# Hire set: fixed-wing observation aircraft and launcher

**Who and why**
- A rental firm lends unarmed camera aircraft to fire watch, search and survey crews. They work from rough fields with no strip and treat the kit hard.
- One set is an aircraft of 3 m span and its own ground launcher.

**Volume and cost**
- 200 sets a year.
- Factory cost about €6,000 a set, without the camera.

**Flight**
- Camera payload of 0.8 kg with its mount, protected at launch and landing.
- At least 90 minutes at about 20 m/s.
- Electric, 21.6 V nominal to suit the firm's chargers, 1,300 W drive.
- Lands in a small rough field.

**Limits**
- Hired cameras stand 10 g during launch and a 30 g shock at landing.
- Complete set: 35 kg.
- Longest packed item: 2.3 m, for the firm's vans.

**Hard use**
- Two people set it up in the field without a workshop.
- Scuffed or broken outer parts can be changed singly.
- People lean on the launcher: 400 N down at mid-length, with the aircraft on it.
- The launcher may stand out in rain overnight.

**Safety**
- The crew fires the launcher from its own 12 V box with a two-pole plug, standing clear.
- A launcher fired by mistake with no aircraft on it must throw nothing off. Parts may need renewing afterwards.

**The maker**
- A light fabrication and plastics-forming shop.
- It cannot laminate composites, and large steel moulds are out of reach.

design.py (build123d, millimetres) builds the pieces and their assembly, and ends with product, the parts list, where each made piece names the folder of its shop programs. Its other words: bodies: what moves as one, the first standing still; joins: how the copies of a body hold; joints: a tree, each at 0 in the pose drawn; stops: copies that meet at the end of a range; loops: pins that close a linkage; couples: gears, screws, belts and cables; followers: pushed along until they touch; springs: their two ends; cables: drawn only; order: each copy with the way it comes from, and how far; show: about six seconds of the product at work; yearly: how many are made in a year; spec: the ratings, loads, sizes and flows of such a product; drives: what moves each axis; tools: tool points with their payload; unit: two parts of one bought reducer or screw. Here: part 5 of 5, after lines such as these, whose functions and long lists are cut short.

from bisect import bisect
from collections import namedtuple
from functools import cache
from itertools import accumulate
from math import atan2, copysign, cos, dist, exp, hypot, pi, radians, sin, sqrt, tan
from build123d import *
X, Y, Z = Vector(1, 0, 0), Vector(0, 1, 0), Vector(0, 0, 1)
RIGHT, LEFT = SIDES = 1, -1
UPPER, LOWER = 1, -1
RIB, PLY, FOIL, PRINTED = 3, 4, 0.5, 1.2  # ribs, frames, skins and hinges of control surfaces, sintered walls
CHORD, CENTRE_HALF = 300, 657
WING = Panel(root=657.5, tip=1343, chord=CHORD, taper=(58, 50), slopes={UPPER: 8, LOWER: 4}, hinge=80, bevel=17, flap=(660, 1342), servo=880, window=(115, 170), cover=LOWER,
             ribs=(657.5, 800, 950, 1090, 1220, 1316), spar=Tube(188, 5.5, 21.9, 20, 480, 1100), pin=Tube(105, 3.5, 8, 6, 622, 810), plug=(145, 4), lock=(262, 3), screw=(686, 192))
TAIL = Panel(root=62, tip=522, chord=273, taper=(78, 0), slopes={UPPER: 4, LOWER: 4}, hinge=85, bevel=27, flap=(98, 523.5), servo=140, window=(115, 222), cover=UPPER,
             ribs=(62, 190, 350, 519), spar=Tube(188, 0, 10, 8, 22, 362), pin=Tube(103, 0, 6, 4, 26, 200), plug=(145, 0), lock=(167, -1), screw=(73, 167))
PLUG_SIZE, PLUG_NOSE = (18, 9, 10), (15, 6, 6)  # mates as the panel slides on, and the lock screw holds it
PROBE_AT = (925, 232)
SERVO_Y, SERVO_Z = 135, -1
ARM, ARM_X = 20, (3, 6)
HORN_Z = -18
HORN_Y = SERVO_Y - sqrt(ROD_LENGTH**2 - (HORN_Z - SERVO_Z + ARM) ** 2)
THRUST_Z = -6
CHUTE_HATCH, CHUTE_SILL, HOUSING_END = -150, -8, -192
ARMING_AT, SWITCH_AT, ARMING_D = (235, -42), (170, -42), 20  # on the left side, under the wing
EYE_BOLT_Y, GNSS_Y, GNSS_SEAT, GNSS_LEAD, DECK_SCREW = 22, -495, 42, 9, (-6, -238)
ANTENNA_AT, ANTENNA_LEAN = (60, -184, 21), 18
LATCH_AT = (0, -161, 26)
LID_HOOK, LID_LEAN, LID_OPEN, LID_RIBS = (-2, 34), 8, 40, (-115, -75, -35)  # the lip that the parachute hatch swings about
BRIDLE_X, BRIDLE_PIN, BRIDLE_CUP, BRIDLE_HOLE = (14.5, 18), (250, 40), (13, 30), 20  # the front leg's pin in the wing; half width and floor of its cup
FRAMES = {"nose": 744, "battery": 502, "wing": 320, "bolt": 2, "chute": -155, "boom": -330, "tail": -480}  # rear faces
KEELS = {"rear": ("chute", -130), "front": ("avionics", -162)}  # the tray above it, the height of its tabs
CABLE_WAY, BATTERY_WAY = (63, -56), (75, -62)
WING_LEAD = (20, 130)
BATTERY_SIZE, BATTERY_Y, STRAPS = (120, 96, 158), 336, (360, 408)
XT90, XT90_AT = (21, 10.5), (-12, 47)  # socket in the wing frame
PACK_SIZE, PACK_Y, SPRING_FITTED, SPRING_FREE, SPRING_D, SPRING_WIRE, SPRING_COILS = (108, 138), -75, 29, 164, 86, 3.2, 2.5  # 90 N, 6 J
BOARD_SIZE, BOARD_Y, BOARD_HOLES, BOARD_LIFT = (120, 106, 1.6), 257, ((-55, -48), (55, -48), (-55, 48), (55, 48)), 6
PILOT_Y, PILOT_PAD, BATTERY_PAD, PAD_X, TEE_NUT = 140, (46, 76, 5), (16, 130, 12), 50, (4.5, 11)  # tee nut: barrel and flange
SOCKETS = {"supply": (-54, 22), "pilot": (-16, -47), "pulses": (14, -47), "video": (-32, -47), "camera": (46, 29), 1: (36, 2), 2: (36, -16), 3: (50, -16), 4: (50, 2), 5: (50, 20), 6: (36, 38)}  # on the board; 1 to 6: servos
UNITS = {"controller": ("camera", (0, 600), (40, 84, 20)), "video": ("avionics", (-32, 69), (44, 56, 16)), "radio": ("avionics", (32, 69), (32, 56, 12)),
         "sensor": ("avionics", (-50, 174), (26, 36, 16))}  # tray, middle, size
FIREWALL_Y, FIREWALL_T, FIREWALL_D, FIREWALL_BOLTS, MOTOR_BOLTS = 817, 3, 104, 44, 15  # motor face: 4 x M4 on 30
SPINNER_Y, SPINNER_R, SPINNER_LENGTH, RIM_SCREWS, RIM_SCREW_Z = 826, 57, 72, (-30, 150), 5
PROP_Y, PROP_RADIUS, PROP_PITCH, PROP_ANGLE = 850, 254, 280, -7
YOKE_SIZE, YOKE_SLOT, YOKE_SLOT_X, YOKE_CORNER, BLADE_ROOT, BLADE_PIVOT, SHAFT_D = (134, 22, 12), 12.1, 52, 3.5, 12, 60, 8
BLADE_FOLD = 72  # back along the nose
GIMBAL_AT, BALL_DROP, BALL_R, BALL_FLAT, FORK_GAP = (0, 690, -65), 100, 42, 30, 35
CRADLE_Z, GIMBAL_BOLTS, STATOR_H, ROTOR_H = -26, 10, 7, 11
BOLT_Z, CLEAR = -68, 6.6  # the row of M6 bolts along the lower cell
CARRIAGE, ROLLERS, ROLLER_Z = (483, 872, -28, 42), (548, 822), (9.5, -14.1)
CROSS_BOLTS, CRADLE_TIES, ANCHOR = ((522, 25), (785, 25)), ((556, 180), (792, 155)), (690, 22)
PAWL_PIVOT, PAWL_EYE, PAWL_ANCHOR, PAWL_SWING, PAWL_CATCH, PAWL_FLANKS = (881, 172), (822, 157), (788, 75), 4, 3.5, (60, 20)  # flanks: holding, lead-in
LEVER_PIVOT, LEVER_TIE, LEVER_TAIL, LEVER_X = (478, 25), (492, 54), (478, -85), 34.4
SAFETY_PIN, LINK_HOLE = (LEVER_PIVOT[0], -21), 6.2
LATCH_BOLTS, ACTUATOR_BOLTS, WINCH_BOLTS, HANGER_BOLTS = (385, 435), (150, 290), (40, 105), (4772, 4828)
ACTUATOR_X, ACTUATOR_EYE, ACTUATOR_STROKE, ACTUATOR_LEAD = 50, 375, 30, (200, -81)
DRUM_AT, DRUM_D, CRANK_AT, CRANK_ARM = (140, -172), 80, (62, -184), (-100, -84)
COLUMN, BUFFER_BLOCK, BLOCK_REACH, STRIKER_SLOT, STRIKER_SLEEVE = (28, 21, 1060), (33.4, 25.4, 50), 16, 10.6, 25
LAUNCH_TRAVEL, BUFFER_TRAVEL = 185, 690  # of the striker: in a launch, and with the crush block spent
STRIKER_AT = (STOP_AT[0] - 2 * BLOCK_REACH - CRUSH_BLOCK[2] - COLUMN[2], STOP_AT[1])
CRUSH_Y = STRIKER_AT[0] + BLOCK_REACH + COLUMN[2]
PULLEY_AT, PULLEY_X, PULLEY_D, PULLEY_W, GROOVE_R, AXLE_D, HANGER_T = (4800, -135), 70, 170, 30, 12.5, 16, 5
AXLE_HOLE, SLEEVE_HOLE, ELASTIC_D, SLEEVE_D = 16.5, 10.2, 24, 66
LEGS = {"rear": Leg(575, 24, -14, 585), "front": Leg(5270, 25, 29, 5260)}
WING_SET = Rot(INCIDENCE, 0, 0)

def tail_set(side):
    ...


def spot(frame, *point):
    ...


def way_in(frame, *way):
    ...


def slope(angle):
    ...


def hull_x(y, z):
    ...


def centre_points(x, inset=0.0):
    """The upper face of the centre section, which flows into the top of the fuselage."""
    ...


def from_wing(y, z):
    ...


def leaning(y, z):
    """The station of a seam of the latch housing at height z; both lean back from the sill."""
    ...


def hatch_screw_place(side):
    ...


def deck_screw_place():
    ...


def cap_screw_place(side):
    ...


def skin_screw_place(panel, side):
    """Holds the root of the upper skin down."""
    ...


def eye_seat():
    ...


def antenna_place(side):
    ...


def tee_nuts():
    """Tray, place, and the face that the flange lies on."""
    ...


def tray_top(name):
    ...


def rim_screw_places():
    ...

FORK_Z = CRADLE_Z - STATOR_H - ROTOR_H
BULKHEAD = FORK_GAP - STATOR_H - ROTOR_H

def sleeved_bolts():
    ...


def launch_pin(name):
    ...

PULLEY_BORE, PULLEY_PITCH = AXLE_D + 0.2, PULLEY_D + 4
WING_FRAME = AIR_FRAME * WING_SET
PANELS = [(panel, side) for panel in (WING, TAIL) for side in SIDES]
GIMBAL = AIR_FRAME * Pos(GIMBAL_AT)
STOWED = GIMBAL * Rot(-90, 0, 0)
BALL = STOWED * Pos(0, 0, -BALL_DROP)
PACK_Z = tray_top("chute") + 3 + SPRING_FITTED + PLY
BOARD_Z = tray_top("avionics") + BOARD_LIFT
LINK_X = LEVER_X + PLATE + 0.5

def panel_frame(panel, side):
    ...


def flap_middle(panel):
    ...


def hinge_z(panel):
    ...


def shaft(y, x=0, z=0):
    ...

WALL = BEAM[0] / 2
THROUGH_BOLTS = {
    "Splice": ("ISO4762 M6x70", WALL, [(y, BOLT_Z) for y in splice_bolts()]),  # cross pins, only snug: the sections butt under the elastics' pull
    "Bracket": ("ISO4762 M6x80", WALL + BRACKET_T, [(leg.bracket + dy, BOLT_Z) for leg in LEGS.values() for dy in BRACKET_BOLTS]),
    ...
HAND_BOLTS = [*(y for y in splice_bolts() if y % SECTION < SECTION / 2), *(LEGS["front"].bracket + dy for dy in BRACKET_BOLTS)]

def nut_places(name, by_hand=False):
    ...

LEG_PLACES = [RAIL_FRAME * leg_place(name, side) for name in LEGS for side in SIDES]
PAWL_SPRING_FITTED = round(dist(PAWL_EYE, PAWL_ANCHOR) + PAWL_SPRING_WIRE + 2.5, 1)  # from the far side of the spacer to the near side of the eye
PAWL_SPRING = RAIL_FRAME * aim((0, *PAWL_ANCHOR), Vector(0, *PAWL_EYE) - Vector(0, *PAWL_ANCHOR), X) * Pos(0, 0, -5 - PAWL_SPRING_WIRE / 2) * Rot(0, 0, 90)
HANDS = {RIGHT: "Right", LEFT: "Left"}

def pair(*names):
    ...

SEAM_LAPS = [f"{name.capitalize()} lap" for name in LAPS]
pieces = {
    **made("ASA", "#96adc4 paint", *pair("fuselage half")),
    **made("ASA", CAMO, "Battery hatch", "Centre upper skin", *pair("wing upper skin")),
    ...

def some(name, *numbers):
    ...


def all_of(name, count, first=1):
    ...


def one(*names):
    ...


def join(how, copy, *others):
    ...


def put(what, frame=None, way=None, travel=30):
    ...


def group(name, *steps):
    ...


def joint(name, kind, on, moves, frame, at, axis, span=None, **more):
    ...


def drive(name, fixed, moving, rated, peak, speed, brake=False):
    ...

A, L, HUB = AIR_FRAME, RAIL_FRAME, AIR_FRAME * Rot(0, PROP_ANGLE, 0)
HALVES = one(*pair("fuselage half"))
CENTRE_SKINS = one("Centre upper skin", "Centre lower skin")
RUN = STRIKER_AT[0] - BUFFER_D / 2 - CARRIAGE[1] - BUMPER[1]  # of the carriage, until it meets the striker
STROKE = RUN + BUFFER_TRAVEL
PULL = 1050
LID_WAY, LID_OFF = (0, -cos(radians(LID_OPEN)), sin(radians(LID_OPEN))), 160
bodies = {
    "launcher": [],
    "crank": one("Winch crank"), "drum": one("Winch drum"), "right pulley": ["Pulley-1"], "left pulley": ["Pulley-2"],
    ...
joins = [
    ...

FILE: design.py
    *(j for k in (1, 2) for j in join("glue", f"Lock block-{k}", CENTRE_SKINS[0], f"Centre rib-{4 * k}") + join("glue", f"Panel socket-{k}", f"Centre rib-{4 * k}")),
    *(j for k, fairing in enumerate(one(*pair("root fairing"))) for j in join("glue", fairing, HALVES[k], f"Panel socket-{k + 3}")),
    *join("glue", "Probe block-1", *one("Airspeed probe", "Right wing lower skin", "Right wing upper skin"))]

joints = [
    joint("winch", "hinge", "launcher", "crank", L, (0, *CRANK_AT), X, holds_by=one("Winch crank", "Winch frame")),
    joint("drum", "hinge", "launcher", "drum", L, (0, *DRUM_AT), X),
    *(joint(f"{HANDS[side].lower()} pulley", "hinge", "launcher", f"{HANDS[side].lower()} pulley", L, (side * (PULLEY_X + PULLEY_W / 2), *PULLEY_AT), X) for side in SIDES),
    joint("safety pin", "slide", "launcher", "safety pin", L, (LEVER_X, *SAFETY_PIN), X, [0, 30], loose=True),  # its balls lock it until its button is pressed; they are not drawn
    joint("release", "slide", "launcher", "actuator rod", L, (ACTUATOR_X, ACTUATOR_BOLTS[1], LEVER_TAIL[1]), Y, [0, ACTUATOR_STROKE], after={"safety pin": 30}),
    joint("release link", "hinge", "actuator rod", "release link", L, (ACTUATOR_X, ACTUATOR_EYE, LEVER_TAIL[1]), X),
    joint("release lever", "hinge", "launcher", "release lever", L, (0, *LEVER_PIVOT), X),
    joint("carriage", "slide", "launcher", "carriage", L, (0, sum(ROLLERS) / 2, 0), Y, [0, STROKE], after={"safety pin": 30, "release": ACTUATOR_STROKE}, holds_by="load"),  # the elastics pull it against the hooks; its rollers are drawn fast
    joint("buffer", "slide", "launcher", "striker", L, (0, *STRIKER_AT), Y, [0, BUFFER_TRAVEL]),
    joint("take-off", "slide", "carriage", "airframe", L, (0, *launch_pin("rear")), Y, [0, 900], comes_out=True, holds_by=["Pawl-1", "Launch pin-2"]),
    joint("pawl", "hinge", "carriage", "pawl", L, (0, *PAWL_PIVOT), X, [-PAWL_SWING, 0]),
    joint("propeller", "hinge", "airframe", "propeller", A, (0, FIREWALL_Y, THRUST_Z), Y),
    *(joint(f"{HANDS[side].lower()} blade", "hinge", "propeller", f"{HANDS[side].lower()} blade", shaft(PROP_Y) * Rot(0, 0, PROP_ANGLE), (side * BLADE_PIVOT, 0, 0), side * Y, [0, BLADE_FOLD], holds_by="load")
      for side in SIDES),  # the spin throws them out; when the controller has braked the propeller level, the wind folds them
    joint("camera retraction", "hinge", "airframe", "camera cradle", GIMBAL, (0, 0, 0), X, [0, 90]),
    joint("camera pan", "hinge", "camera cradle", "camera fork", STOWED, (0, 0, CRADLE_Z - STATOR_H), Z, [-135, 135], after={"camera retraction": 90}),
    joint("camera tilt", "hinge", "camera fork", "camera ball", BALL, (0, 0, 0), X, [-150, 30]),
    joint("parachute latch", "hinge", "airframe", "latch finger", A, LATCH_AT, Z, [0, 90]),
    joint("parachute hatch", "turn-slide", "airframe", "chute hatch", A, (0, *LID_HOOK), LID_WAY, {"turn": [0, LID_OPEN], "slide": [0, LID_OFF]}, about=way_in(A, -1, 0, 0),
          after={"parachute latch": 90, "parachute hatch.turn": LID_OPEN}, holds_by="load", comes_out=True),  # the finger holds it shut; then the pack lifts it and the wind takes it
    joint("parachute", "slide", "airframe", "parachute", A, (0, PACK_Y, PACK_Z), Z, [0, SPRING_FREE - SPRING_FITTED], comes_out=True,
          after={"parachute latch": 90, "parachute hatch.turn": LID_OPEN, "parachute hatch.slide": LID_OFF})]
loops = [{"between": ["release link", "release lever"], "at": spot(L, LINK_X, *LEVER_TAIL), "axis": X}]
drives = [drive("propeller", "Motor stator-1", "Motor rotor-1", 1.5, 2, 33000), drive("release", "Actuator body-1", "Actuator rod-1", 300, 450, 35, True),
          drive("camera retraction", "Retract servo case-1", "Retract servo output-1", 1.4, 3.5, 45, True), drive("camera pan", "Gimbal stator-1", "Gimbal rotor-1", 0.1, 0.15, 120),
          drive("camera tilt", "Gimbal stator-2", "Gimbal rotor-2", 0.1, 0.15, 120), drive("parachute latch", "Servo case-5", "Servo output-5", 0.6, 1, 400)]

panel_steps = []
for k, (panel, side) in enumerate(PANELS, 1):
    F, n, hand_name = panel_frame(panel, side), 1 if side == RIGHT else 2, HANDS[side]
    part, flap = ("Wing", "Aileron") if panel == WING else ("Tail", "Ruddervator")
    own, surface = f"{hand_name} {part.lower()}", f"{hand_name} {flap}".lower()
    upper, lower, frame, cover = one(*(f"{own} {name}" for name in ("upper skin", "lower skin", "servo frame", "servo cover")))
    ribs = [f"{part} rib {letter}-{n}" for letter in "ABCDEF"[: len(panel.ribs)]]
    web, spar, pin = (f"{part} {name}-{n}" for name in ("web", "spar", "pin"))
    core, top, bottom, strip = (f"{flap} {name}-{n}" for name in ("core", "upper skin", "lower skin", "hinge"))
    tongue, insert, plug, case, output, horn, rod = (f"{name}-{k}" for name in ("Lock tongue", "Lock insert", "Panel plug", "Servo case", "Servo output", "Horn", "Pushrod"))
    servo_screws, lid_screws, retainers = (all_of(name, 2, 2 * k - 1) for name in ("Servo screw", "Cover screw", "Rod retainer"))
    ends = one(f"{hand_name} ruddervator tip", f"{hand_name} ruddervator root") if panel == TAIL else []
    tip, tip_spar = (one(f"{hand_name} winglet upper shell", f"{hand_name} winglet lower shell"), [f"Tip spar-{n}"]) if panel == WING else ([], [])
    laps = [f"{own} {end} lap-1" if panel == WING else f"Tail {end} lap-{n}" for end in ("inner", "outer")]
    skin_block, skin_screw = f"{part} skin block-{n}", f"Skin screw-{k}"
    tip_screws = all_of("Winglet screw", 4, 4 * n - 3) if tip else []
    bodies["airframe"] += [upper, lower, frame, cover, *ribs, web, spar, pin, strip, tongue, insert, plug, case, *servo_screws, *lid_screws, *tip, *tip_screws, *tip_spar, *laps, skin_block, skin_screw]
    bodies |= {surface: [core, top, bottom, horn, *ends], f"{surface} arm": [output], f"{surface} rod": [rod, *retainers]}
    joins += [*join("glue", upper, lower, strip), *(j for c in (*ribs, frame, *laps) for j in join("glue", c, upper, lower)), *([a, b, "glue"] for a, b in zip(tip, tip[1:])), *join("glue", web, lower, strip, *ribs),
              *join("glue", skin_block, upper, spar if panel == WING else lower), *(j for c in tip_spar for j in join("glue", c, *ribs[2:])),
              *join("glue", spar, *(rib for rib, x in zip(ribs, panel.ribs) if x < panel.spar.end)), *join("glue", pin, *ribs[:2]), *join("glue", ribs[0], tongue, plug), *join("press", insert, tongue),
              *join("glue", core, top, bottom, *ends), *join("glue", strip, top), *join("glue", horn, bottom), *(j for c in ends for j in join("glue", c, top, bottom)), *join("press", rod, *retainers)]
    arm_x = side * (panel.servo + sum(ARM_X) / 2)
    joints += [joint(surface, "hinge", "airframe", surface, F, (side * flap_middle(panel), panel.hinge, hinge_z(panel)), X, [-20, 15] if panel == WING else [-25, 25], flexes=strip),
               joint(f"{surface} servo", "hinge", "airframe", f"{surface} arm", F, (side * panel.servo, SERVO_Y, SERVO_Z), X),
               joint(f"{surface} rod", "hinge", f"{surface} arm", f"{surface} rod", F, (arm_x, SERVO_Y, SERVO_Z - ARM), X)]
    loops.append({"between": [f"{surface} rod", surface], "at": spot(F, arm_x, HORN_Y, HORN_Z), "axis": way_in(F, 1, 0, 0)})
    drives.append(drive(surface, case, output, 0.8, 1.4, 270))  # through the horn's lever of 1.45
    out, lid, aft = (side, 0, 0), (0, 0, panel.cover), (0, -1, -slope(panel.slopes[UPPER]))
    panel_steps += [
        group(surface, put(core), put(strip, F, Z), put(bottom, F, -Z), *([put(ends[1], F, Z), put(ends[0], F, out)] if ends else []), put(top, F, Z), put(horn, F, -Z)),
        group(f"{own} tongue", put(tongue), put(insert, F, Z)),
        *([group(f"{own} tip", put(tip[1]), put(tip[0], F, Z, 110))] if tip else []),
        group(f"{own} ribs", put(web), put(ribs, F, Y), *(put(c, F, out, 380) for c in tip_spar)),
        group(own, put(lower), *(put(lap, F, Z) for lap in laps), put([f"@{own} ribs", frame], F, Z, 40), *([put("Probe block-1", F, Z), put("Airspeed probe-1", F, -Z)] if k == 1 else []),
              put([spar, pin], F, (-side, 0, 0), 500), {"put": [f"@{own} tongue"], "path": [way_in(F, side * 24, 0, 0), way_in(F, 0, 0, 30)]}, put(plug, F, (-side, 0, 0)), put(skin_block, F, Z), put(upper, F, Z, 40), put(skin_screw, F * skin_screw_place(panel, side), Z),
              *([put(f"@{own} tip", F, out), put(tip_screws[:2], F, Z), put(tip_screws[2:], F, -Z)] if tip else []), put(f"@{surface}", F, aft, 130),
              put([case, output], F, lid, 40), put(servo_screws, F, lid), put(cover, F, lid), put(lid_screws, F, lid), put(rod, F, out), put(retainers, F, (-side, 0, 0), 10))]


def bolted(name, *between):
    return [put(all_of(f"{name} bolt", len(THROUGH_BOLTS[name][2])), L, X, 110), *between, put(all_of(f"{name} nut", len(nut_places(name))), L, -X, 20)]


def each_side(name, travel=30, per=1, frame=L, inward=False):
    return [put(all_of(name, per, 1 + per * k), frame, (-side if inward else side, 0, 0), travel) for k, side in enumerate(SIDES)]


def axled(number, *between):
    ends = [put(f"Axle {name}-{2 * number - 1 + k}", L, side * X) for name in ("washer", "nut") for k, side in enumerate(SIDES)]
    return [put(f"Cross axle-{number}", L, X, 170), *between, *ends]


def leg_end(number, place, side):
    if number > 2:
        return [put(f"Foot-{number - 2}", place, Z)]
    return [put(f"{HANDS[side]} shoe-1", place, Z, 110), put(all_of("Shoe screw", 2, 2 * number - 1), place, -side * Y)]


launcher_steps = [
    *(group(f"carriage side {k}", put(f"Carriage plate-{k}"), *(put(all_of(name, 4, 4 * k - 3), L, -side * X) for name in ("Roller washer", "Roller", "Roller axle")),
            put(all_of("Roller nut", 4, 4 * k - 3), L, side * X), put([f"Rear guide-{k}", f"Front guide-{k}"], L, -side * X), put(all_of("Guide screw", 4, 4 * k - 3), L, side * X)) for k, side in enumerate(SIDES, 1)),
    group("carriage", put("Catch bolt-1"), put("Catch washer-1", L, -X, 100), put("Carriage spacer-3", L, -X, 100), put("@carriage side 1", L, -X, 100), put("Carriage bolt-1", L, X, 80), put(some("Carriage spacer", 1, 2), L, -X, 90),
          put("Cradle frame-1", L, -X, 90), put(all_of("Cradle bolt", 4), L, X, 50), put(all_of("Cradle spacer", 6), L, -X, 80), *(put(copy, L, -X, 50) for copy in ("Pawl spacer-1", "Pawl-1", "Pawl spacer-2", "Pawl spring-1")),
          put("Cradle frame-2", L, -X, 50), put([*some("Carriage spacer", 4, 5), *all_of("Cradle nut", 4)], L, -X, 50),
          put("@carriage side 2", L, -X, 50), put(["Carriage spacer-6", "Carriage nut-1"], L, -X), put("Catch washer-2", L, -X), put("Catch nut-1", L, -X), *axled(2, *each_side("Anchor sleeve", 100))),
    *(group(f"leg {k}", put(f"{HANDS[side]} {name} leg bracket-1"), put(f"{name.title()} leg-{2 - k % 2}", place, X), put(all_of("Leg sleeve", 2, 2 * k - 1), place, X, 40),
            put(all_of("Leg washer", 2, 2 * k - 1), place, X), put(all_of("Leg bolt", 2, 2 * k - 1), place, X, 60), put(all_of("Leg nut", 2, 2 * k - 1), place, -X, 15), *leg_end(k, place, side))
      for k, (place, (name, side)) in enumerate(zip(LEG_PLACES, [(name, side) for name in LEGS for side in SIDES]), 1)),
    group("rebound stop", put("Buffer stop-2"), put("Rebound pad-1", L, Y)),
    group("front rail", put("Front rail-1"), put("@rebound stop", L, -Y, 310), put("Rebound pin-1", L, X, 40)),
    group("buffer", put("Buffer column-1"), put("Buffer pusher-1", L, -Y)),
    *(group(f"hanger {k}", put(f"Pulley hanger-{k}"), put(f"Buffer bolt-{k}", L, -side * X, 95), *(put(f"{name}-{k}", L, side * X, 90) for name in ("Buffer spacer", "Buffer", "Buffer washer", "Buffer nut")))
      for k, side in enumerate(SIDES, 1)),

    put("Rear rail-1"), put("Splice-1", L, Y, 160), put("Middle rail-1", L, Y, 160), put("Splice-2", L, Y, 160), put("@front rail", L, Y, 160), *bolted("Splice"), put(all_of("Rail sleeve", len(sleeved_bolts())), L, X, 70),
    put(["@leg 1", "@leg 3"], L, X), put(["@leg 2", "@leg 4"], L, -X), *bolted("Bracket"), put(all_of("Wing nut", len(HAND_BOLTS)), L, -X, 20), put("@carriage", L, -Y, 900),
    put("@hanger 1", L, X), put("@hanger 2", L, -X), *bolted("Hanger"), *axled(1, *each_side("Pulley spacer", 90), *each_side("Pulley", 60)),
    put("@buffer", L, Y, 1690), *each_side("Striker sleeve"), *each_side("Striker washer"), put("Striker bolt-1", L, X, 90), put("Striker nut-1", L, -X),
    put("Crush block-1", L, Y, 580), put("Buffer stop-1", L, Y, 60), put("Stop pin-1", L, X, 45), put("Stop clip-1", L, -Y, 20),
    *each_side("Latch bracket"), *bolted("Latch"), put("Pivot spacer-1", L, Z),
    group("release lever", put("Release lever-1"), *bolted("Lever", put("Lever spacer-1", L, -X, 95), put("Release lever-2", L, -X))), put("@release lever", L, Z, 170), *bolted("Pivot"),
    put("Release link-1", L, X), put("Link bush-1", L, X), put("Pin washer-1", L, X), put("Lever pin-1", L, X), put(one("Actuator body", "Actuator rod"), L, X),
    put(all_of("Actuator sleeve", 2), L, -X, 70), put(all_of("Actuator bolt", 2), L, -X, 80), put("Rod bush-1", L, X), put("Pin washer-2", L, X), put("Link pin-1", L, X), put("Safety pin-1", L, X),
    put(one("Winch frame", "Winch drum", "Winch crank"), L, -Z, 60), *bolted("Winch"), put("End plug-1", L, -Y), put("Release socket-1", L, -Y),
    {"put": one("Front strap"), "in_place": "threaded"}]

fuselage_steps = [
    *(group(f"{name} keel", put(f"{name.title()} keel-1"), put(f"{name.title()} lug backing-1", A, -Z), put(f"{tray.title()} tray-1", A, Z)) for name, (tray, _) in KEELS.items()),
    group("battery floor", put("Battery tray-1"), put(all_of("Battery keel", 2), A, -Z, 110), put("Belly doubler-1", A, -Z)),
    group("bolt beam", put("Bolt beam-1"), put("Beam nut-1", A, -Z)),
    group("skeleton", put("Chute frame-1"), put(["@rear keel", *all_of("Cabin longeron", 2)], A, Y), put(["Spring seat-1", *all_of("Chute wall", 2)], A, Z), put("Bolt frame-1", A, Y, 520), put("@bolt beam", A, Y, 520), put("@front keel", A, Y),
          put("Wing frame-1", A, Y, 200), put(["@battery floor", "Battery socket-1", *all_of("Battery pad", 2)], A, Y), put("Battery frame-1", A, Y), put("Camera tray-1", A, Y), put("Nose frame-1", A, Y),
          put(all_of("Boom longeron", 2), A, -Y), put("Boom frame-1", A, -Y, 170), put("Tail frame-1", A, -Y), put(all_of("Tail longeron", 2), A, -Y, 170), put("Spar socket-1", A, -Y, 110), put("Pin socket-1", A, -Y),
          *(put([f"Tee nut-{k}" for k, (*_, on) in enumerate(tee_nuts(), 1) if on == face], A, face * Z) for face in (LOWER, UPPER))),
    group("nose ring", put("Nose ring-1"), put(all_of("Nose insert", 4), A, Y)),
    *(group(f"hatch lug {k}", put(f"{HANDS[side]} hatch lug-1"), put(f"Hatch insert-{k}", A * hatch_screw_place(side), Z)) for k, side in enumerate(SIDES, 1)),
    *(group(f"{HANDS[side]} fairing", put(f"{HANDS[side]} root fairing-1"), put(f"Panel socket-{k}", panel_frame(TAIL, side), side * X)) for k, side in enumerate(SIDES, 3)),
    group("left half", put(HALVES[1]), put("@hatch lug 2", A, X), put(one("Arming socket", "Main switch"), A, -X)),
    group("motor", put("Firewall-1"), put(one("Motor stator", "Motor rotor"), A, -Y, 50), put(all_of("Motor screw", 4), A, Y)),
    group("ball", put("Right ball half-1"), put(["Gimbal stator-2", "Gimbal rotor-2"], BALL, X), put(all_of("Rotor screw", 3, 4), BALL, -X), put(one("Camera", "Camera window", "Thermal window"), BALL, -X, 40), put(all_of("Camera screw", 2), BALL, -Y, 10),
          put("Left ball half-1", BALL, -X), put(all_of("Ball screw", 3), BALL, -X, 40), put(one("Tilt bearing outer ring", "Tilt bearing inner ring"), BALL, -X)),
    group("camera", put("Camera cradle-1"), put(one("Gimbal stator", "Gimbal rotor"), STOWED, -Z), put(all_of("Stator screw", 3), STOWED, Z, 40), put("Camera fork-1", STOWED, -Z), put(all_of("Rotor screw", 3), STOWED, -Z, 80),
          put("@ball", STOWED, -Z, 70), put(all_of("Stator screw", 3, 4), STOWED, X), put("Tilt pin-1", STOWED, -X), put(one("Retract servo case", "Retract servo output"), A, Y, 40),
          *each_side("Hub screw", 15, 2, A), put("Camera plate-1", A, Z), put(all_of("Case screw", 2), A, Z)),
    group("latch", put("Latch housing-1"), put(["Servo case-5", "Servo output-5"], A, Y), put(some("Servo screw", 9, 10), A, Y),
          *(put(f"{name}-{k}", A * antenna_place(side), way, 20) for k, side in enumerate(SIDES, 1) for name, way in (("Rod antenna", Z), ("Antenna nut", -Z)))),
    group("propeller", put("Yoke-1"), *each_side("Blade", 30, 1, HUB), put("Blade bolt-1", HUB, -Z, 40), put("Blade bolt-2", HUB, Z, 40), put("Blade nut-1", HUB, Z), put("Blade nut-2", HUB, -Z)),
    group("spine", put("Spine rib-1"), put(one("Bolt block", "Bridle cup"), WING_FRAME, Z, 60), put("Bridle pin-1", A, X)),
    group("centre section", put(CENTRE_SKINS[1]), put([*all_of("Centre lap", 4), *all_of("Rear centre web", 2), *all_of("Front centre web", 2)], WING_FRAME, Z),
          put([*all_of("Keel rib", 2), *all_of("Centre rib", 8), "@spine"], WING_FRAME, Z), put("Centre spar-1", A, X, 1330), *each_side("Panel socket", 30, 1, A),
          put(all_of("Lock block", 2), WING_FRAME, Z), put(CENTRE_SKINS[0], WING_FRAME, Z, 70)),
    group("ejector", put("Ejector plate-1"), put("Spring seat-2", A, -Z)),
    group("battery hatch", put("Battery hatch-1"), put("Hatch band-1", A, Z, 90))]

aircraft_steps = [
    put(HALVES[0]), put(["@hatch lug 1", *one(*SEAM_LAPS)], A, -X), put(["@skeleton", "@nose ring"], A, -X, 120), put("@left half", A, -X, 120), put("Deck screw-1", A * deck_screw_place(), Z),
    put(one("Rear launch lug", "Front launch lug"), A, -Z), put(all_of("Lug screw", 8), A, -Z), put(all_of("Launch pin", 2), A, X, 40), put("Pad sheet-1", A, -Z), put("Belly pad-1", A, -Z, 50), put("Satellite antenna seat-1", A, Z), put("Satellite antenna-1", A, Z),
    put("@motor", A, Y, 80), put(all_of("Firewall screw", 4), A, Y),
    {"put": ["Motor controller-1"], "path": [way_in(A, 0, 0, 20), way_in(A, 0, -190, 0), way_in(A, 0, 0, 90)]}, put([*all_of("Controller screw", 2), *all_of("Isolator", 4)], A, -Z, 140), put("@camera", A, -Z, 140), put(all_of("Plate screw", 4), A, -Z, 100),
    put([*one("Video transmitter", "Telemetry radio", "Current sensor", "Autopilot pad"), *all_of("Board spacer", 4)], A, Z, 180), put(one("Autopilot", "Power board"), A, Z, 180), put([*all_of("Unit screw", 6), *all_of("Board screw", 4)], A, Z, 180),
    put("Battery-1", A, Z, 200), {"put": all_of("Battery strap", 2), "in_place": "threaded"}, put("Battery plug-1", A, Y, 15), put("@battery hatch", A, Z, 100), *(put(f"Hatch screw-{k}", A * hatch_screw_place(side), Z) for k, side in enumerate(SIDES, 1)),
    {"put": ["@centre section"], "path": [way_in(A, 0, -24, 0), way_in(A, 0, 0, 90)]}, put("Wing bolt-1", A, Z, 70),
    put("Ejector spring-1", A, Z, 120), put("@ejector", A, Z, 110), put("Parachute-1", A, Z, 100),
    {**put("Chute hatch-1", A, LID_WAY, 60), "turn": {"at": spot(A, 0, *LID_HOOK), "axis": way_in(A, -1, 0, 0), "angle": LID_OPEN}},
    put("@latch", A, (0, leaning(0, CHUTE_SILL + 1), 1), 60),  # glued in before pack and hatch, its finger turned aside; listed after them because the finger is drawn shut
    put("Tail cap-1", A, -Y), *(step for k, side in enumerate(SIDES, 1) for step in (put(f"Cap screw-{k}", A * cap_screw_place(side), Z, 15), put(f"@{HANDS[side]} fairing", panel_frame(TAIL, side), side * X))),
    *(step for k, (p, s) in enumerate(PANELS, 1) for step in (put(f"@{HANDS[s]} {'wing' if p == WING else 'tail'}", panel_frame(p, s), s * X, p.root - p.spar.start + 10), put(f"Lock screw-{k}", panel_frame(p, s), Z, 20))),
    put("Spinner back-1", A, Y, 40), put("@propeller", A, Y), put("Yoke set screw-1", HUB, -Z), put("Spinner-1", A, Y, 60), put("Spinner screw-1", A, Y, 60),
    *(put(f"Rim screw-{k}", shaft(SPINNER_Y) * Rot(0, 0, PROP_ANGLE) * place, Z) for k, place in enumerate(rim_screw_places(), 1)), put("Arming plug-1", A, -X)]


def way(body, frame, radius, *corners):
    """Straight runs from corner to corner, joined by bends of that radius."""
    points = [spot(frame, *p) for p in corners]
    runs = [(b - a).normalized() for a, b in zip(points, points[1:])]
    marks = [(points[0], runs[0])]
    for p, before, after in zip(points[1:], runs, runs[1:]):
        reach = radius * slope(before.get_angle(after) / 2)
        marks += [(p - before * reach, before), (p + after * reach, after)]
    return [[body, p, run] for p, run in (*marks, (points[-1], runs[-1]))]


def cable(d, colour, *ways, cores=1):
    return {"d": d, "finish": f"{colour} rubber", "cores": cores, "through": [mark for part in ways for mark in part]}


def lead(d, colour, *corners, frame=A, body="airframe", cores=1):
    return cable(d, colour, way(body, frame, 3.3 * d, *corners), cores=cores)


def loom(d, colour, cores, *corners, **where):
    return lead(d, colour, *corners, cores=cores, **where)


def from_board(name, top):
    x, y = SOCKETS[name]
    return (x, BOARD_Y + y, BOARD_Z + BOARD_SIZE[2]), (x, BOARD_Y + y, top)


def to_pilot(side, row, top):
    x, y = side * 13, PILOT_Y + 16 * row - 24
    return (x, y, top), (x, y, tray_top("avionics") + 19)


def to_unit(name, dx, dy, top):
    tray, (x, y), size = UNITS[name]
    return (x + dx, y + dy, top), (x + dx, y + dy, tray_top(tray) + size[2])


def in_panel(panel, side, *points):
    """Points of a panel, x outboard, in the aircraft's sizes."""
    return [tuple(spot(WING_SET if panel == WING else tail_set(side), side * x, y, z)) for x, y, z in points]


def into_wing(side, shift):
    (x, y), (plug_y, plug_z) = WING_LEAD, WING.plug
    return in_panel(WING, side, (x, y + shift, -45), (x, y + shift, 8), (120, plug_y + shift, plug_z), (CENTRE_HALF - PLUG_SIZE[2], plug_y + shift, plug_z))


def along_chute(side, z):
    return (side * CABLE_WAY[0], 30, z), (side * CABLE_WAY[0], FRAMES["chute"] - 25, z)


def along_battery(side, z):
    return (side * BATTERY_WAY[0], FRAMES["wing"] - 14, z), (side * BATTERY_WAY[0], FRAMES["battery"] + 26, z)


def antenna_lead(side, unit):
    place = antenna_place(side)
    return loom(2.5, "#b08850", 2, *to_unit(unit, side * 9.5, -8, -51)[::-1], (side * CABLE_WAY[0], 16, -51), (side * CABLE_WAY[0], ANTENNA_AT[1], -51), spot(place, 0, 0, -40), spot(place, 0, 0, -13))


def bridle():
    """Two legs from the pack: one to the wing's eye bolt, one along the spine to the bridle pin, so that the aircraft comes down level."""
    (near, far), (y, z), notch = BRIDLE_X, BRIDLE_PIN, LID_HOOK[0] - 6
    rise = lambda at: [(at, notch - 12, CHUTE_SILL), (at, notch, 24)]
    spine = [(far, *from_wing(p.Y, p.Z + 1.6)) for p in centre_points(far)[1:9:3]]
    return [lead(2.5, "#667a7c", *rise(near), (near, notch, eye_seat() + 13), (near, EYE_BOLT_Y, eye_seat() + 13), (-2, EYE_BOLT_Y, eye_seat() + 13)),
            lead(2.5, "#667a7c", *rise(far), (far, notch, 41), *spine, *in_panel(WING, RIGHT, (0, y - 30, z + 19), (0, y, z + 19), (0, y, z + 3))),
            cable(1.5, "white", way("parachute", A, 0, (-30, LID_RIBS[1] - 20, CHUTE_SILL), (-30, LID_RIBS[1] - 20, 0))[:1], way("chute hatch", A, 0, (-30, LID_RIBS[1] - 8, 2), (-30, LID_RIBS[1], 2))[1:])]


def to_controller(start, z, y):
    """Along the battery's left side, and up to a terminal."""
    return (-BATTERY_WAY[0], start, z), (-BATTERY_WAY[0], y - 40, z), (-62, y, CONTROLLER_Z), (-20, y, CONTROLLER_Z)


def from_battery(colour, dx, *onward):
    """One pole: from the pack to its plug, and from the socket down behind the wing frame."""
    x, z, front = XT90_AT[0] + dx, XT90_AT[1], BATTERY_Y + BATTERY_SIZE[1]
    return [lead(5, colour, (x, front, z - 40), (x, front + 24, z - 40), (x, front + 24, z), (x, FRAMES["wing"] + 37, z)),
            lead(5, colour, (x, FRAMES["wing"], z), (x, FRAMES["wing"] - 16.6, z), (x, FRAMES["wing"] - 16.6, -38), *onward)]


def elastic(side):
    """From the carriage round the pulley; its lower run ends on a winch rope."""
    x, (y, z), r = side * (PULLEY_X + PULLEY_W / 2), PULLEY_AT, PULLEY_PITCH / 2
    line = lambda at: (x, at, ANCHOR[1] + (z + r - ANCHOR[1]) * (at - ANCHOR[0]) / (y - ANCHOR[0]))
    knot, drum = (side * 35, 1900, -215), (side * 10, DRUM_AT[0], DRUM_AT[1] - DRUM_D / 2 - 2)
    turn = [["launcher", spot(L, x, y + r * sin(t), z + r * cos(t)), way_in(L, 0, cos(t), -sin(t))] for t in (0, pi / 4, pi / 2, 3 * pi / 4, pi)]
    tight = way("carriage", L, 0, line(ANCHOR[0] + 10), line(y))[:1]
    return [cable(ELASTIC_D, "#80848f", tight, turn, way("launcher", L, 0, (x, y - 110, z - r), (x, y - 120, z - r))[:1]),
            lead(SLEEVE_D - 14, "#a39d7e", line(930), line(1330), frame=L, body="carriage"),
            lead(SLEEVE_D, "#a39d7e", (x, 3560, -72), (x, y - 120, z + r - 8), frame=L, body="launcher"),
            cable(SLEEVE_D, "#a39d7e", way("launcher", L, 2000, (x, y - 110, z - r), (side * 62, 3600, -218), (side * 44, 2750, -256), knot)),
            lead(4, "#8c8a80", knot, drum, frame=L, body="launcher")]


# Supply rails
#   21.6 V, 60 A at most: battery with its fuse, XT90 plug, current sensor, arming socket, motor controller (80 A, 8 mm2 leads), three phases of the motor.
#           The arming plug cuts only the propeller: it goes in last, when everything else has been switched on and checked.
#   21.6 V, 7 A at most: a tap at the current sensor, the main switch with its 10 A breaker, the power board. The switch cuts all other drives and the throttle line.
#           Each of the board's five converters has a fuse of its own.
#   7.4 V, 5 A, twice: right aileron and left ruddervator servo; left aileron and right ruddervator servo. Each stalls at 2 A; each lead also carries its pulses from the autopilot.
#   7.4 V, 5 A: the parachute's latch servo alone.
#   12 V, 5 A: retraction servo (2 A at stall), video transmitter, and the camera lead, which reaches both gimbal motors with their encoders and the camera through two slip rings.
#   5 V, 3 A: autopilot, and through it radio, satellite receiver, airspeed probe, current signal and throttle line.
#   12 V, 2 A, from the crew's release box at the socket in the rail's end: release actuator.
# Leads part at keyed plugs on every unit, servo and board; only those of the battery and the four panels are drawn
SOCKET_X, CONTROLLER_Z = 18 - hull_x(*ARMING_AT), tray_top("camera") + 10
STATOR_SIDE = CRADLE_Z - STATOR_H / 2
cables = [
    *from_battery("red", -5, (-30, 240, -38), *to_unit("sensor", -6, -10, -38)),
    *from_battery("black", 5, (-20, 240, -38), *to_unit("sensor", 4, -10, -38)),
    lead(5, "red", *to_unit("sensor", -6, 12, ARMING_AT[1] - 4)[::-1], (-56, ARMING_AT[0] - 4, ARMING_AT[1] - 4), (SOCKET_X, ARMING_AT[0] - 4, ARMING_AT[1] - 4)),
    lead(5, "red", (SOCKET_X, ARMING_AT[0] + 4, ARMING_AT[1] + 4), (-53, ARMING_AT[0] + 4, ARMING_AT[1] + 4), *to_controller(290, -63, 572)),
    lead(5, "black", *to_unit("sensor", 4, 12, -58)[::-1], *to_controller(250, -70, 584)),
    *(lead(5, colour, (x, 642, CONTROLLER_Z), (x, 660, CONTROLLER_Z), (x, 735, 24), (x, 780, 37), (x, FIREWALL_Y - 7, 37), (x, FIREWALL_Y - 7, THRUST_Z + sqrt(25**2 - x**2))) for x, colour in ((-6, "blue"), (0, "yellow"), (6, "red"))),
    loom(3, "red", 2, *to_unit("sensor", -11, 0, SWITCH_AT[1] - 4)[::-1], (18 - hull_x(*SWITCH_AT), SWITCH_AT[0] + 4, SWITCH_AT[1] - 4)),
    loom(3, "red", 2, *from_board("supply", -56), (-46, 240, -31), (-64, SWITCH_AT[0] + 4, SWITCH_AT[1] + 5), (18 - hull_x(*SWITCH_AT), SWITCH_AT[0] + 4, SWITCH_AT[1] + 5)),
    loom(3, "grey", 2, *from_board("pilot", -60), *to_pilot(LEFT, 3, -60)),
    loom(3, "grey", 9, *from_board("pulses", -60), *to_pilot(RIGHT, 3, -60)),
    loom(3, "black", 4, *from_board("video", -61), *to_unit("video", 2.5, 20, -61)),
    loom(2, "grey", 4, *to_unit("sensor", 9, -15, -66)[::-1], *to_pilot(LEFT, 1, -66)),
    loom(2, "grey", 4, *to_unit("radio", -8, 20, -64)[::-1], *to_pilot(RIGHT, 0, -64)),
    loom(2, "white", 2, *to_pilot(LEFT, 2, -30)[::-1], (-40, 285, -28), *along_battery(LEFT, -50), (-56, 545, CONTROLLER_Z + 3), (-10, 545, CONTROLLER_Z + 3), (-10, 558, CONTROLLER_Z + 3)),
    loom(3, "black", 6, *to_pilot(LEFT, 0, -58)[::-1], *along_chute(LEFT, -60), (-12, -330, -42), (4, -420, -2), (GNSS_LEAD, GNSS_Y, 4), (GNSS_LEAD, GNSS_Y, GNSS_SEAT - 2)),
    antenna_lead(RIGHT, "radio"), antenna_lead(LEFT, "video"),
    loom(3, "#c87820", 3, *from_board(1, -44), *into_wing(RIGHT, -2)),
    loom(3, "#c87820", 3, *from_board(2, -52), *into_wing(LEFT, 0)),
    loom(2, "grey", 4, *to_pilot(RIGHT, 1, -58)[::-1], *into_wing(RIGHT, 3)),
    *(loom(3, "#c87820", 3, *from_board(k, z), (CABLE_WAY[0] + 4, 200, z), *along_chute(RIGHT, z), (14 + side * 4, -330, -44), (side * 4, -480, -2), (side * 3, -725, 31),
           *in_panel(TAIL, side, (15, *TAIL.plug), (TAIL.root - 0.5 - PLUG_SIZE[2], *TAIL.plug))) for k, side, z in ((3, RIGHT, -64), (4, LEFT, -58))),
    loom(3, "#c87820", 3, *from_board(5, -44), (CABLE_WAY[0], 200, -44), (CABLE_WAY[0], -188, -44), (8, LATCH_AT[1], -36), (8, LATCH_AT[1], LATCH_AT[2] - 35)),
    loom(3, "#c87820", 3, *from_board(6, -56), *along_battery(RIGHT, -56), (62, GIMBAL_AT[1] + 2, -42), (16, GIMBAL_AT[1] + 2, -42)),
    cable(3, "black", way("airframe", A, 11, *from_board("camera", -68), (BATTERY_WAY[0], BOARD_Y + SOCKETS["camera"][1], -68), along_battery(RIGHT, -68)[1], (70, *GIMBAL_AT[1:]), (58, *GIMBAL_AT[1:])),
          way("camera cradle", STOWED, 11, (55, 0, 0), (43, 0, 0), (40, 0, STATOR_SIDE), (17.5, 0, STATOR_SIDE)), cores=6),
    loom(1.8, "black", 6, (0, 0, FORK_Z), (0, 0, FORK_Z - 10.5), (FORK_GAP - 2.5, 0, FORK_Z - 10.5), (FORK_GAP - 2.5, 0, 17.5 - BALL_DROP), frame=STOWED, body="camera fork"),
    loom(1.8, "black", 6, (BULKHEAD, 0, 0), (11.5, 0, 0), frame=BALL, body="camera ball"),
    *(loom(3, "#c87820", 3, *in_panel(WING, side, (WING.root + PLUG_SIZE[2] - 0.5, *WING.plug), (WING.ribs[1] + 6, *WING.plug), (WING.servo - 52, WING.plug[0], 0), (WING.servo - 35, WING.plug[0], 0))) for side in SIDES),
    *(loom(3, "#c87820", 3, *in_panel(TAIL, side, (TAIL.root + PLUG_SIZE[2] - 0.5, *TAIL.plug), (TAIL.servo - 35, *TAIL.plug))) for side in SIDES),
    loom(2, "grey", 4, *in_panel(WING, RIGHT, (WING.root + PLUG_SIZE[2] - 0.5, 150, 4), (685, 150, 4), (700, 170, -8), (715, 204, -8), (770, 228, 4), (830, 230, 4), (890, PROBE_AT[1], -4), (PROBE_AT[0] - 3, PROBE_AT[1], -4))),
    loom(4, "black", 2, (0, 14, BOLT_Z - 7), (0, 19, BOLT_Z - 7), (0, 35, ACTUATOR_LEAD[1]), (0, *ACTUATOR_LEAD), (WALL, *ACTUATOR_LEAD), frame=L, body="launcher"),
    loom(3, "black", 2, (66, 188, -30), (76, 212, -34), (78, 232, -62), (62, 232, -85), frame=L, body="launcher"),  # from the actuator's motor to its limit switches
    *bridle(), *elastic(RIGHT), *elastic(LEFT)]

product = {
    "name": "Fixed-wing observation aircraft on its launcher",
    "yearly": 200,
    "pieces": pieces, "bodies": bodies, "joins": joins, "joints": joints, "loops": loops, "drives": drives, "cables": cables,
    "couples": [{"follows": "drum", "drive": "winch", "ratio": -0.25, "between": one("Winch drum", "Winch crank"), "unit": True}],
    "followers": [{"joint": "buffer", "between": one("Striker sleeve", "Front guide"), "toward": -1}, {"joint": "pawl", "between": ["Pawl-1", "Launch pin-2"], "toward": 1}],
    "stops": [{"joint": "carriage", "at": 0, "between": one("Carriage plate", "Pivot spacer")}, {"joint": "carriage", "at": STROKE, "between": one("Front guide", "Striker sleeve")},
              {"joint": "buffer", "at": 0, "between": one("Buffer pusher", "Rebound pad")},
              *({"joint": "pawl", "at": at, "between": ["Pawl-1", "Cradle spacer-4"]} for at in (-PAWL_SWING, 0))],
    # the column is also glued to its pusher, and the ejector spring to both its seats, so that the plate stays with the aircraft
    "springs": [{"copy": "Buffer column-1", "from": ["striker", spot(L, 0, STRIKER_AT[0] + BLOCK_REACH, STRIKER_AT[1])], "to": ["launcher", spot(L, 0, CRUSH_Y, STRIKER_AT[1])]},
                {"copy": "Pawl spring-1", "from": ["carriage", PAWL_SPRING.position], "to": ["pawl", spot(PAWL_SPRING, 0, 0, PAWL_SPRING_FITTED)]},
                {"copy": "Ejector spring-1", "from": ["airframe", spot(A, 0, PACK_Y, tray_top("chute") + 1.5)], "to": ["parachute", spot(A, 0, PACK_Y, PACK_Z - PLY - 1.5)]}],
    "order": [*panel_steps, *fuselage_steps, group("aircraft", *aircraft_steps), *launcher_steps, put("@aircraft", L, Y, 900)],  # the front pin presses the pawl down
    "tools": [{"on": "Camera-1", "at": BALL.position, "payload_kg": 0.8}],
    "show": [{"move": {"right aileron": -20, "left aileron": 15, "right ruddervator": 25, "left ruddervator": -25, "winch": 180}, "seconds": 0.5},
             {"move": {"right aileron": 15, "left aileron": -20, "right ruddervator": -25, "left ruddervator": 25, "winch": 360}, "seconds": 0.5},
             {"move": {"right aileron": 0, "left aileron": 0, "right ruddervator": -10, "left ruddervator": -10, "safety pin": 30}, "seconds": 0.4},
             {"move": {"release": ACTUATOR_STROKE}, "seconds": 0.4},
             {"move": {"carriage": RUN + LAUNCH_TRAVEL}, "seconds": 1},
             {"move": {"take-off": 900, "propeller": 1080}, "seconds": 0.6},
             {"move": {"camera retraction": 90, "propeller": 2520}, "seconds": 0.8},
             {"move": {"camera pan": 110, "camera tilt": -70, "propeller": 3960}, "seconds": 0.8},
             {"move": {"camera pan": 0, "camera tilt": 0, "propeller": 4680}, "seconds": 0.5},
             {"move": {"camera retraction": 0, "right blade": BLADE_FOLD, "left blade": BLADE_FOLD, "parachute latch": 90}, "seconds": 0.6},
             {"move": {"parachute hatch.turn": LID_OPEN}, "seconds": 0.2}, {"move": {"parachute hatch.slide": LID_OFF}, "seconds": 0.2}, {"move": {"parachute": SPRING_FREE - SPRING_FITTED}, "seconds": 0.3}],
    "spec": {"grams": 35000, "volts": 21.6, "watts": 1300,
             "loads": [{"on": "Cross axle-2", "newtons": PULL, "way": way_in(L, 0, 1, 0), "at": spot(L, 0, *ANCHOR)},
                       {"on": "Battery-1", "newtons": 270, "way": way_in(L, 0, -1, 0), "at": spot(A, 0, BATTERY_Y + BATTERY_SIZE[1] / 2, tray_top("battery") + BATTERY_SIZE[2] / 2)}]}}
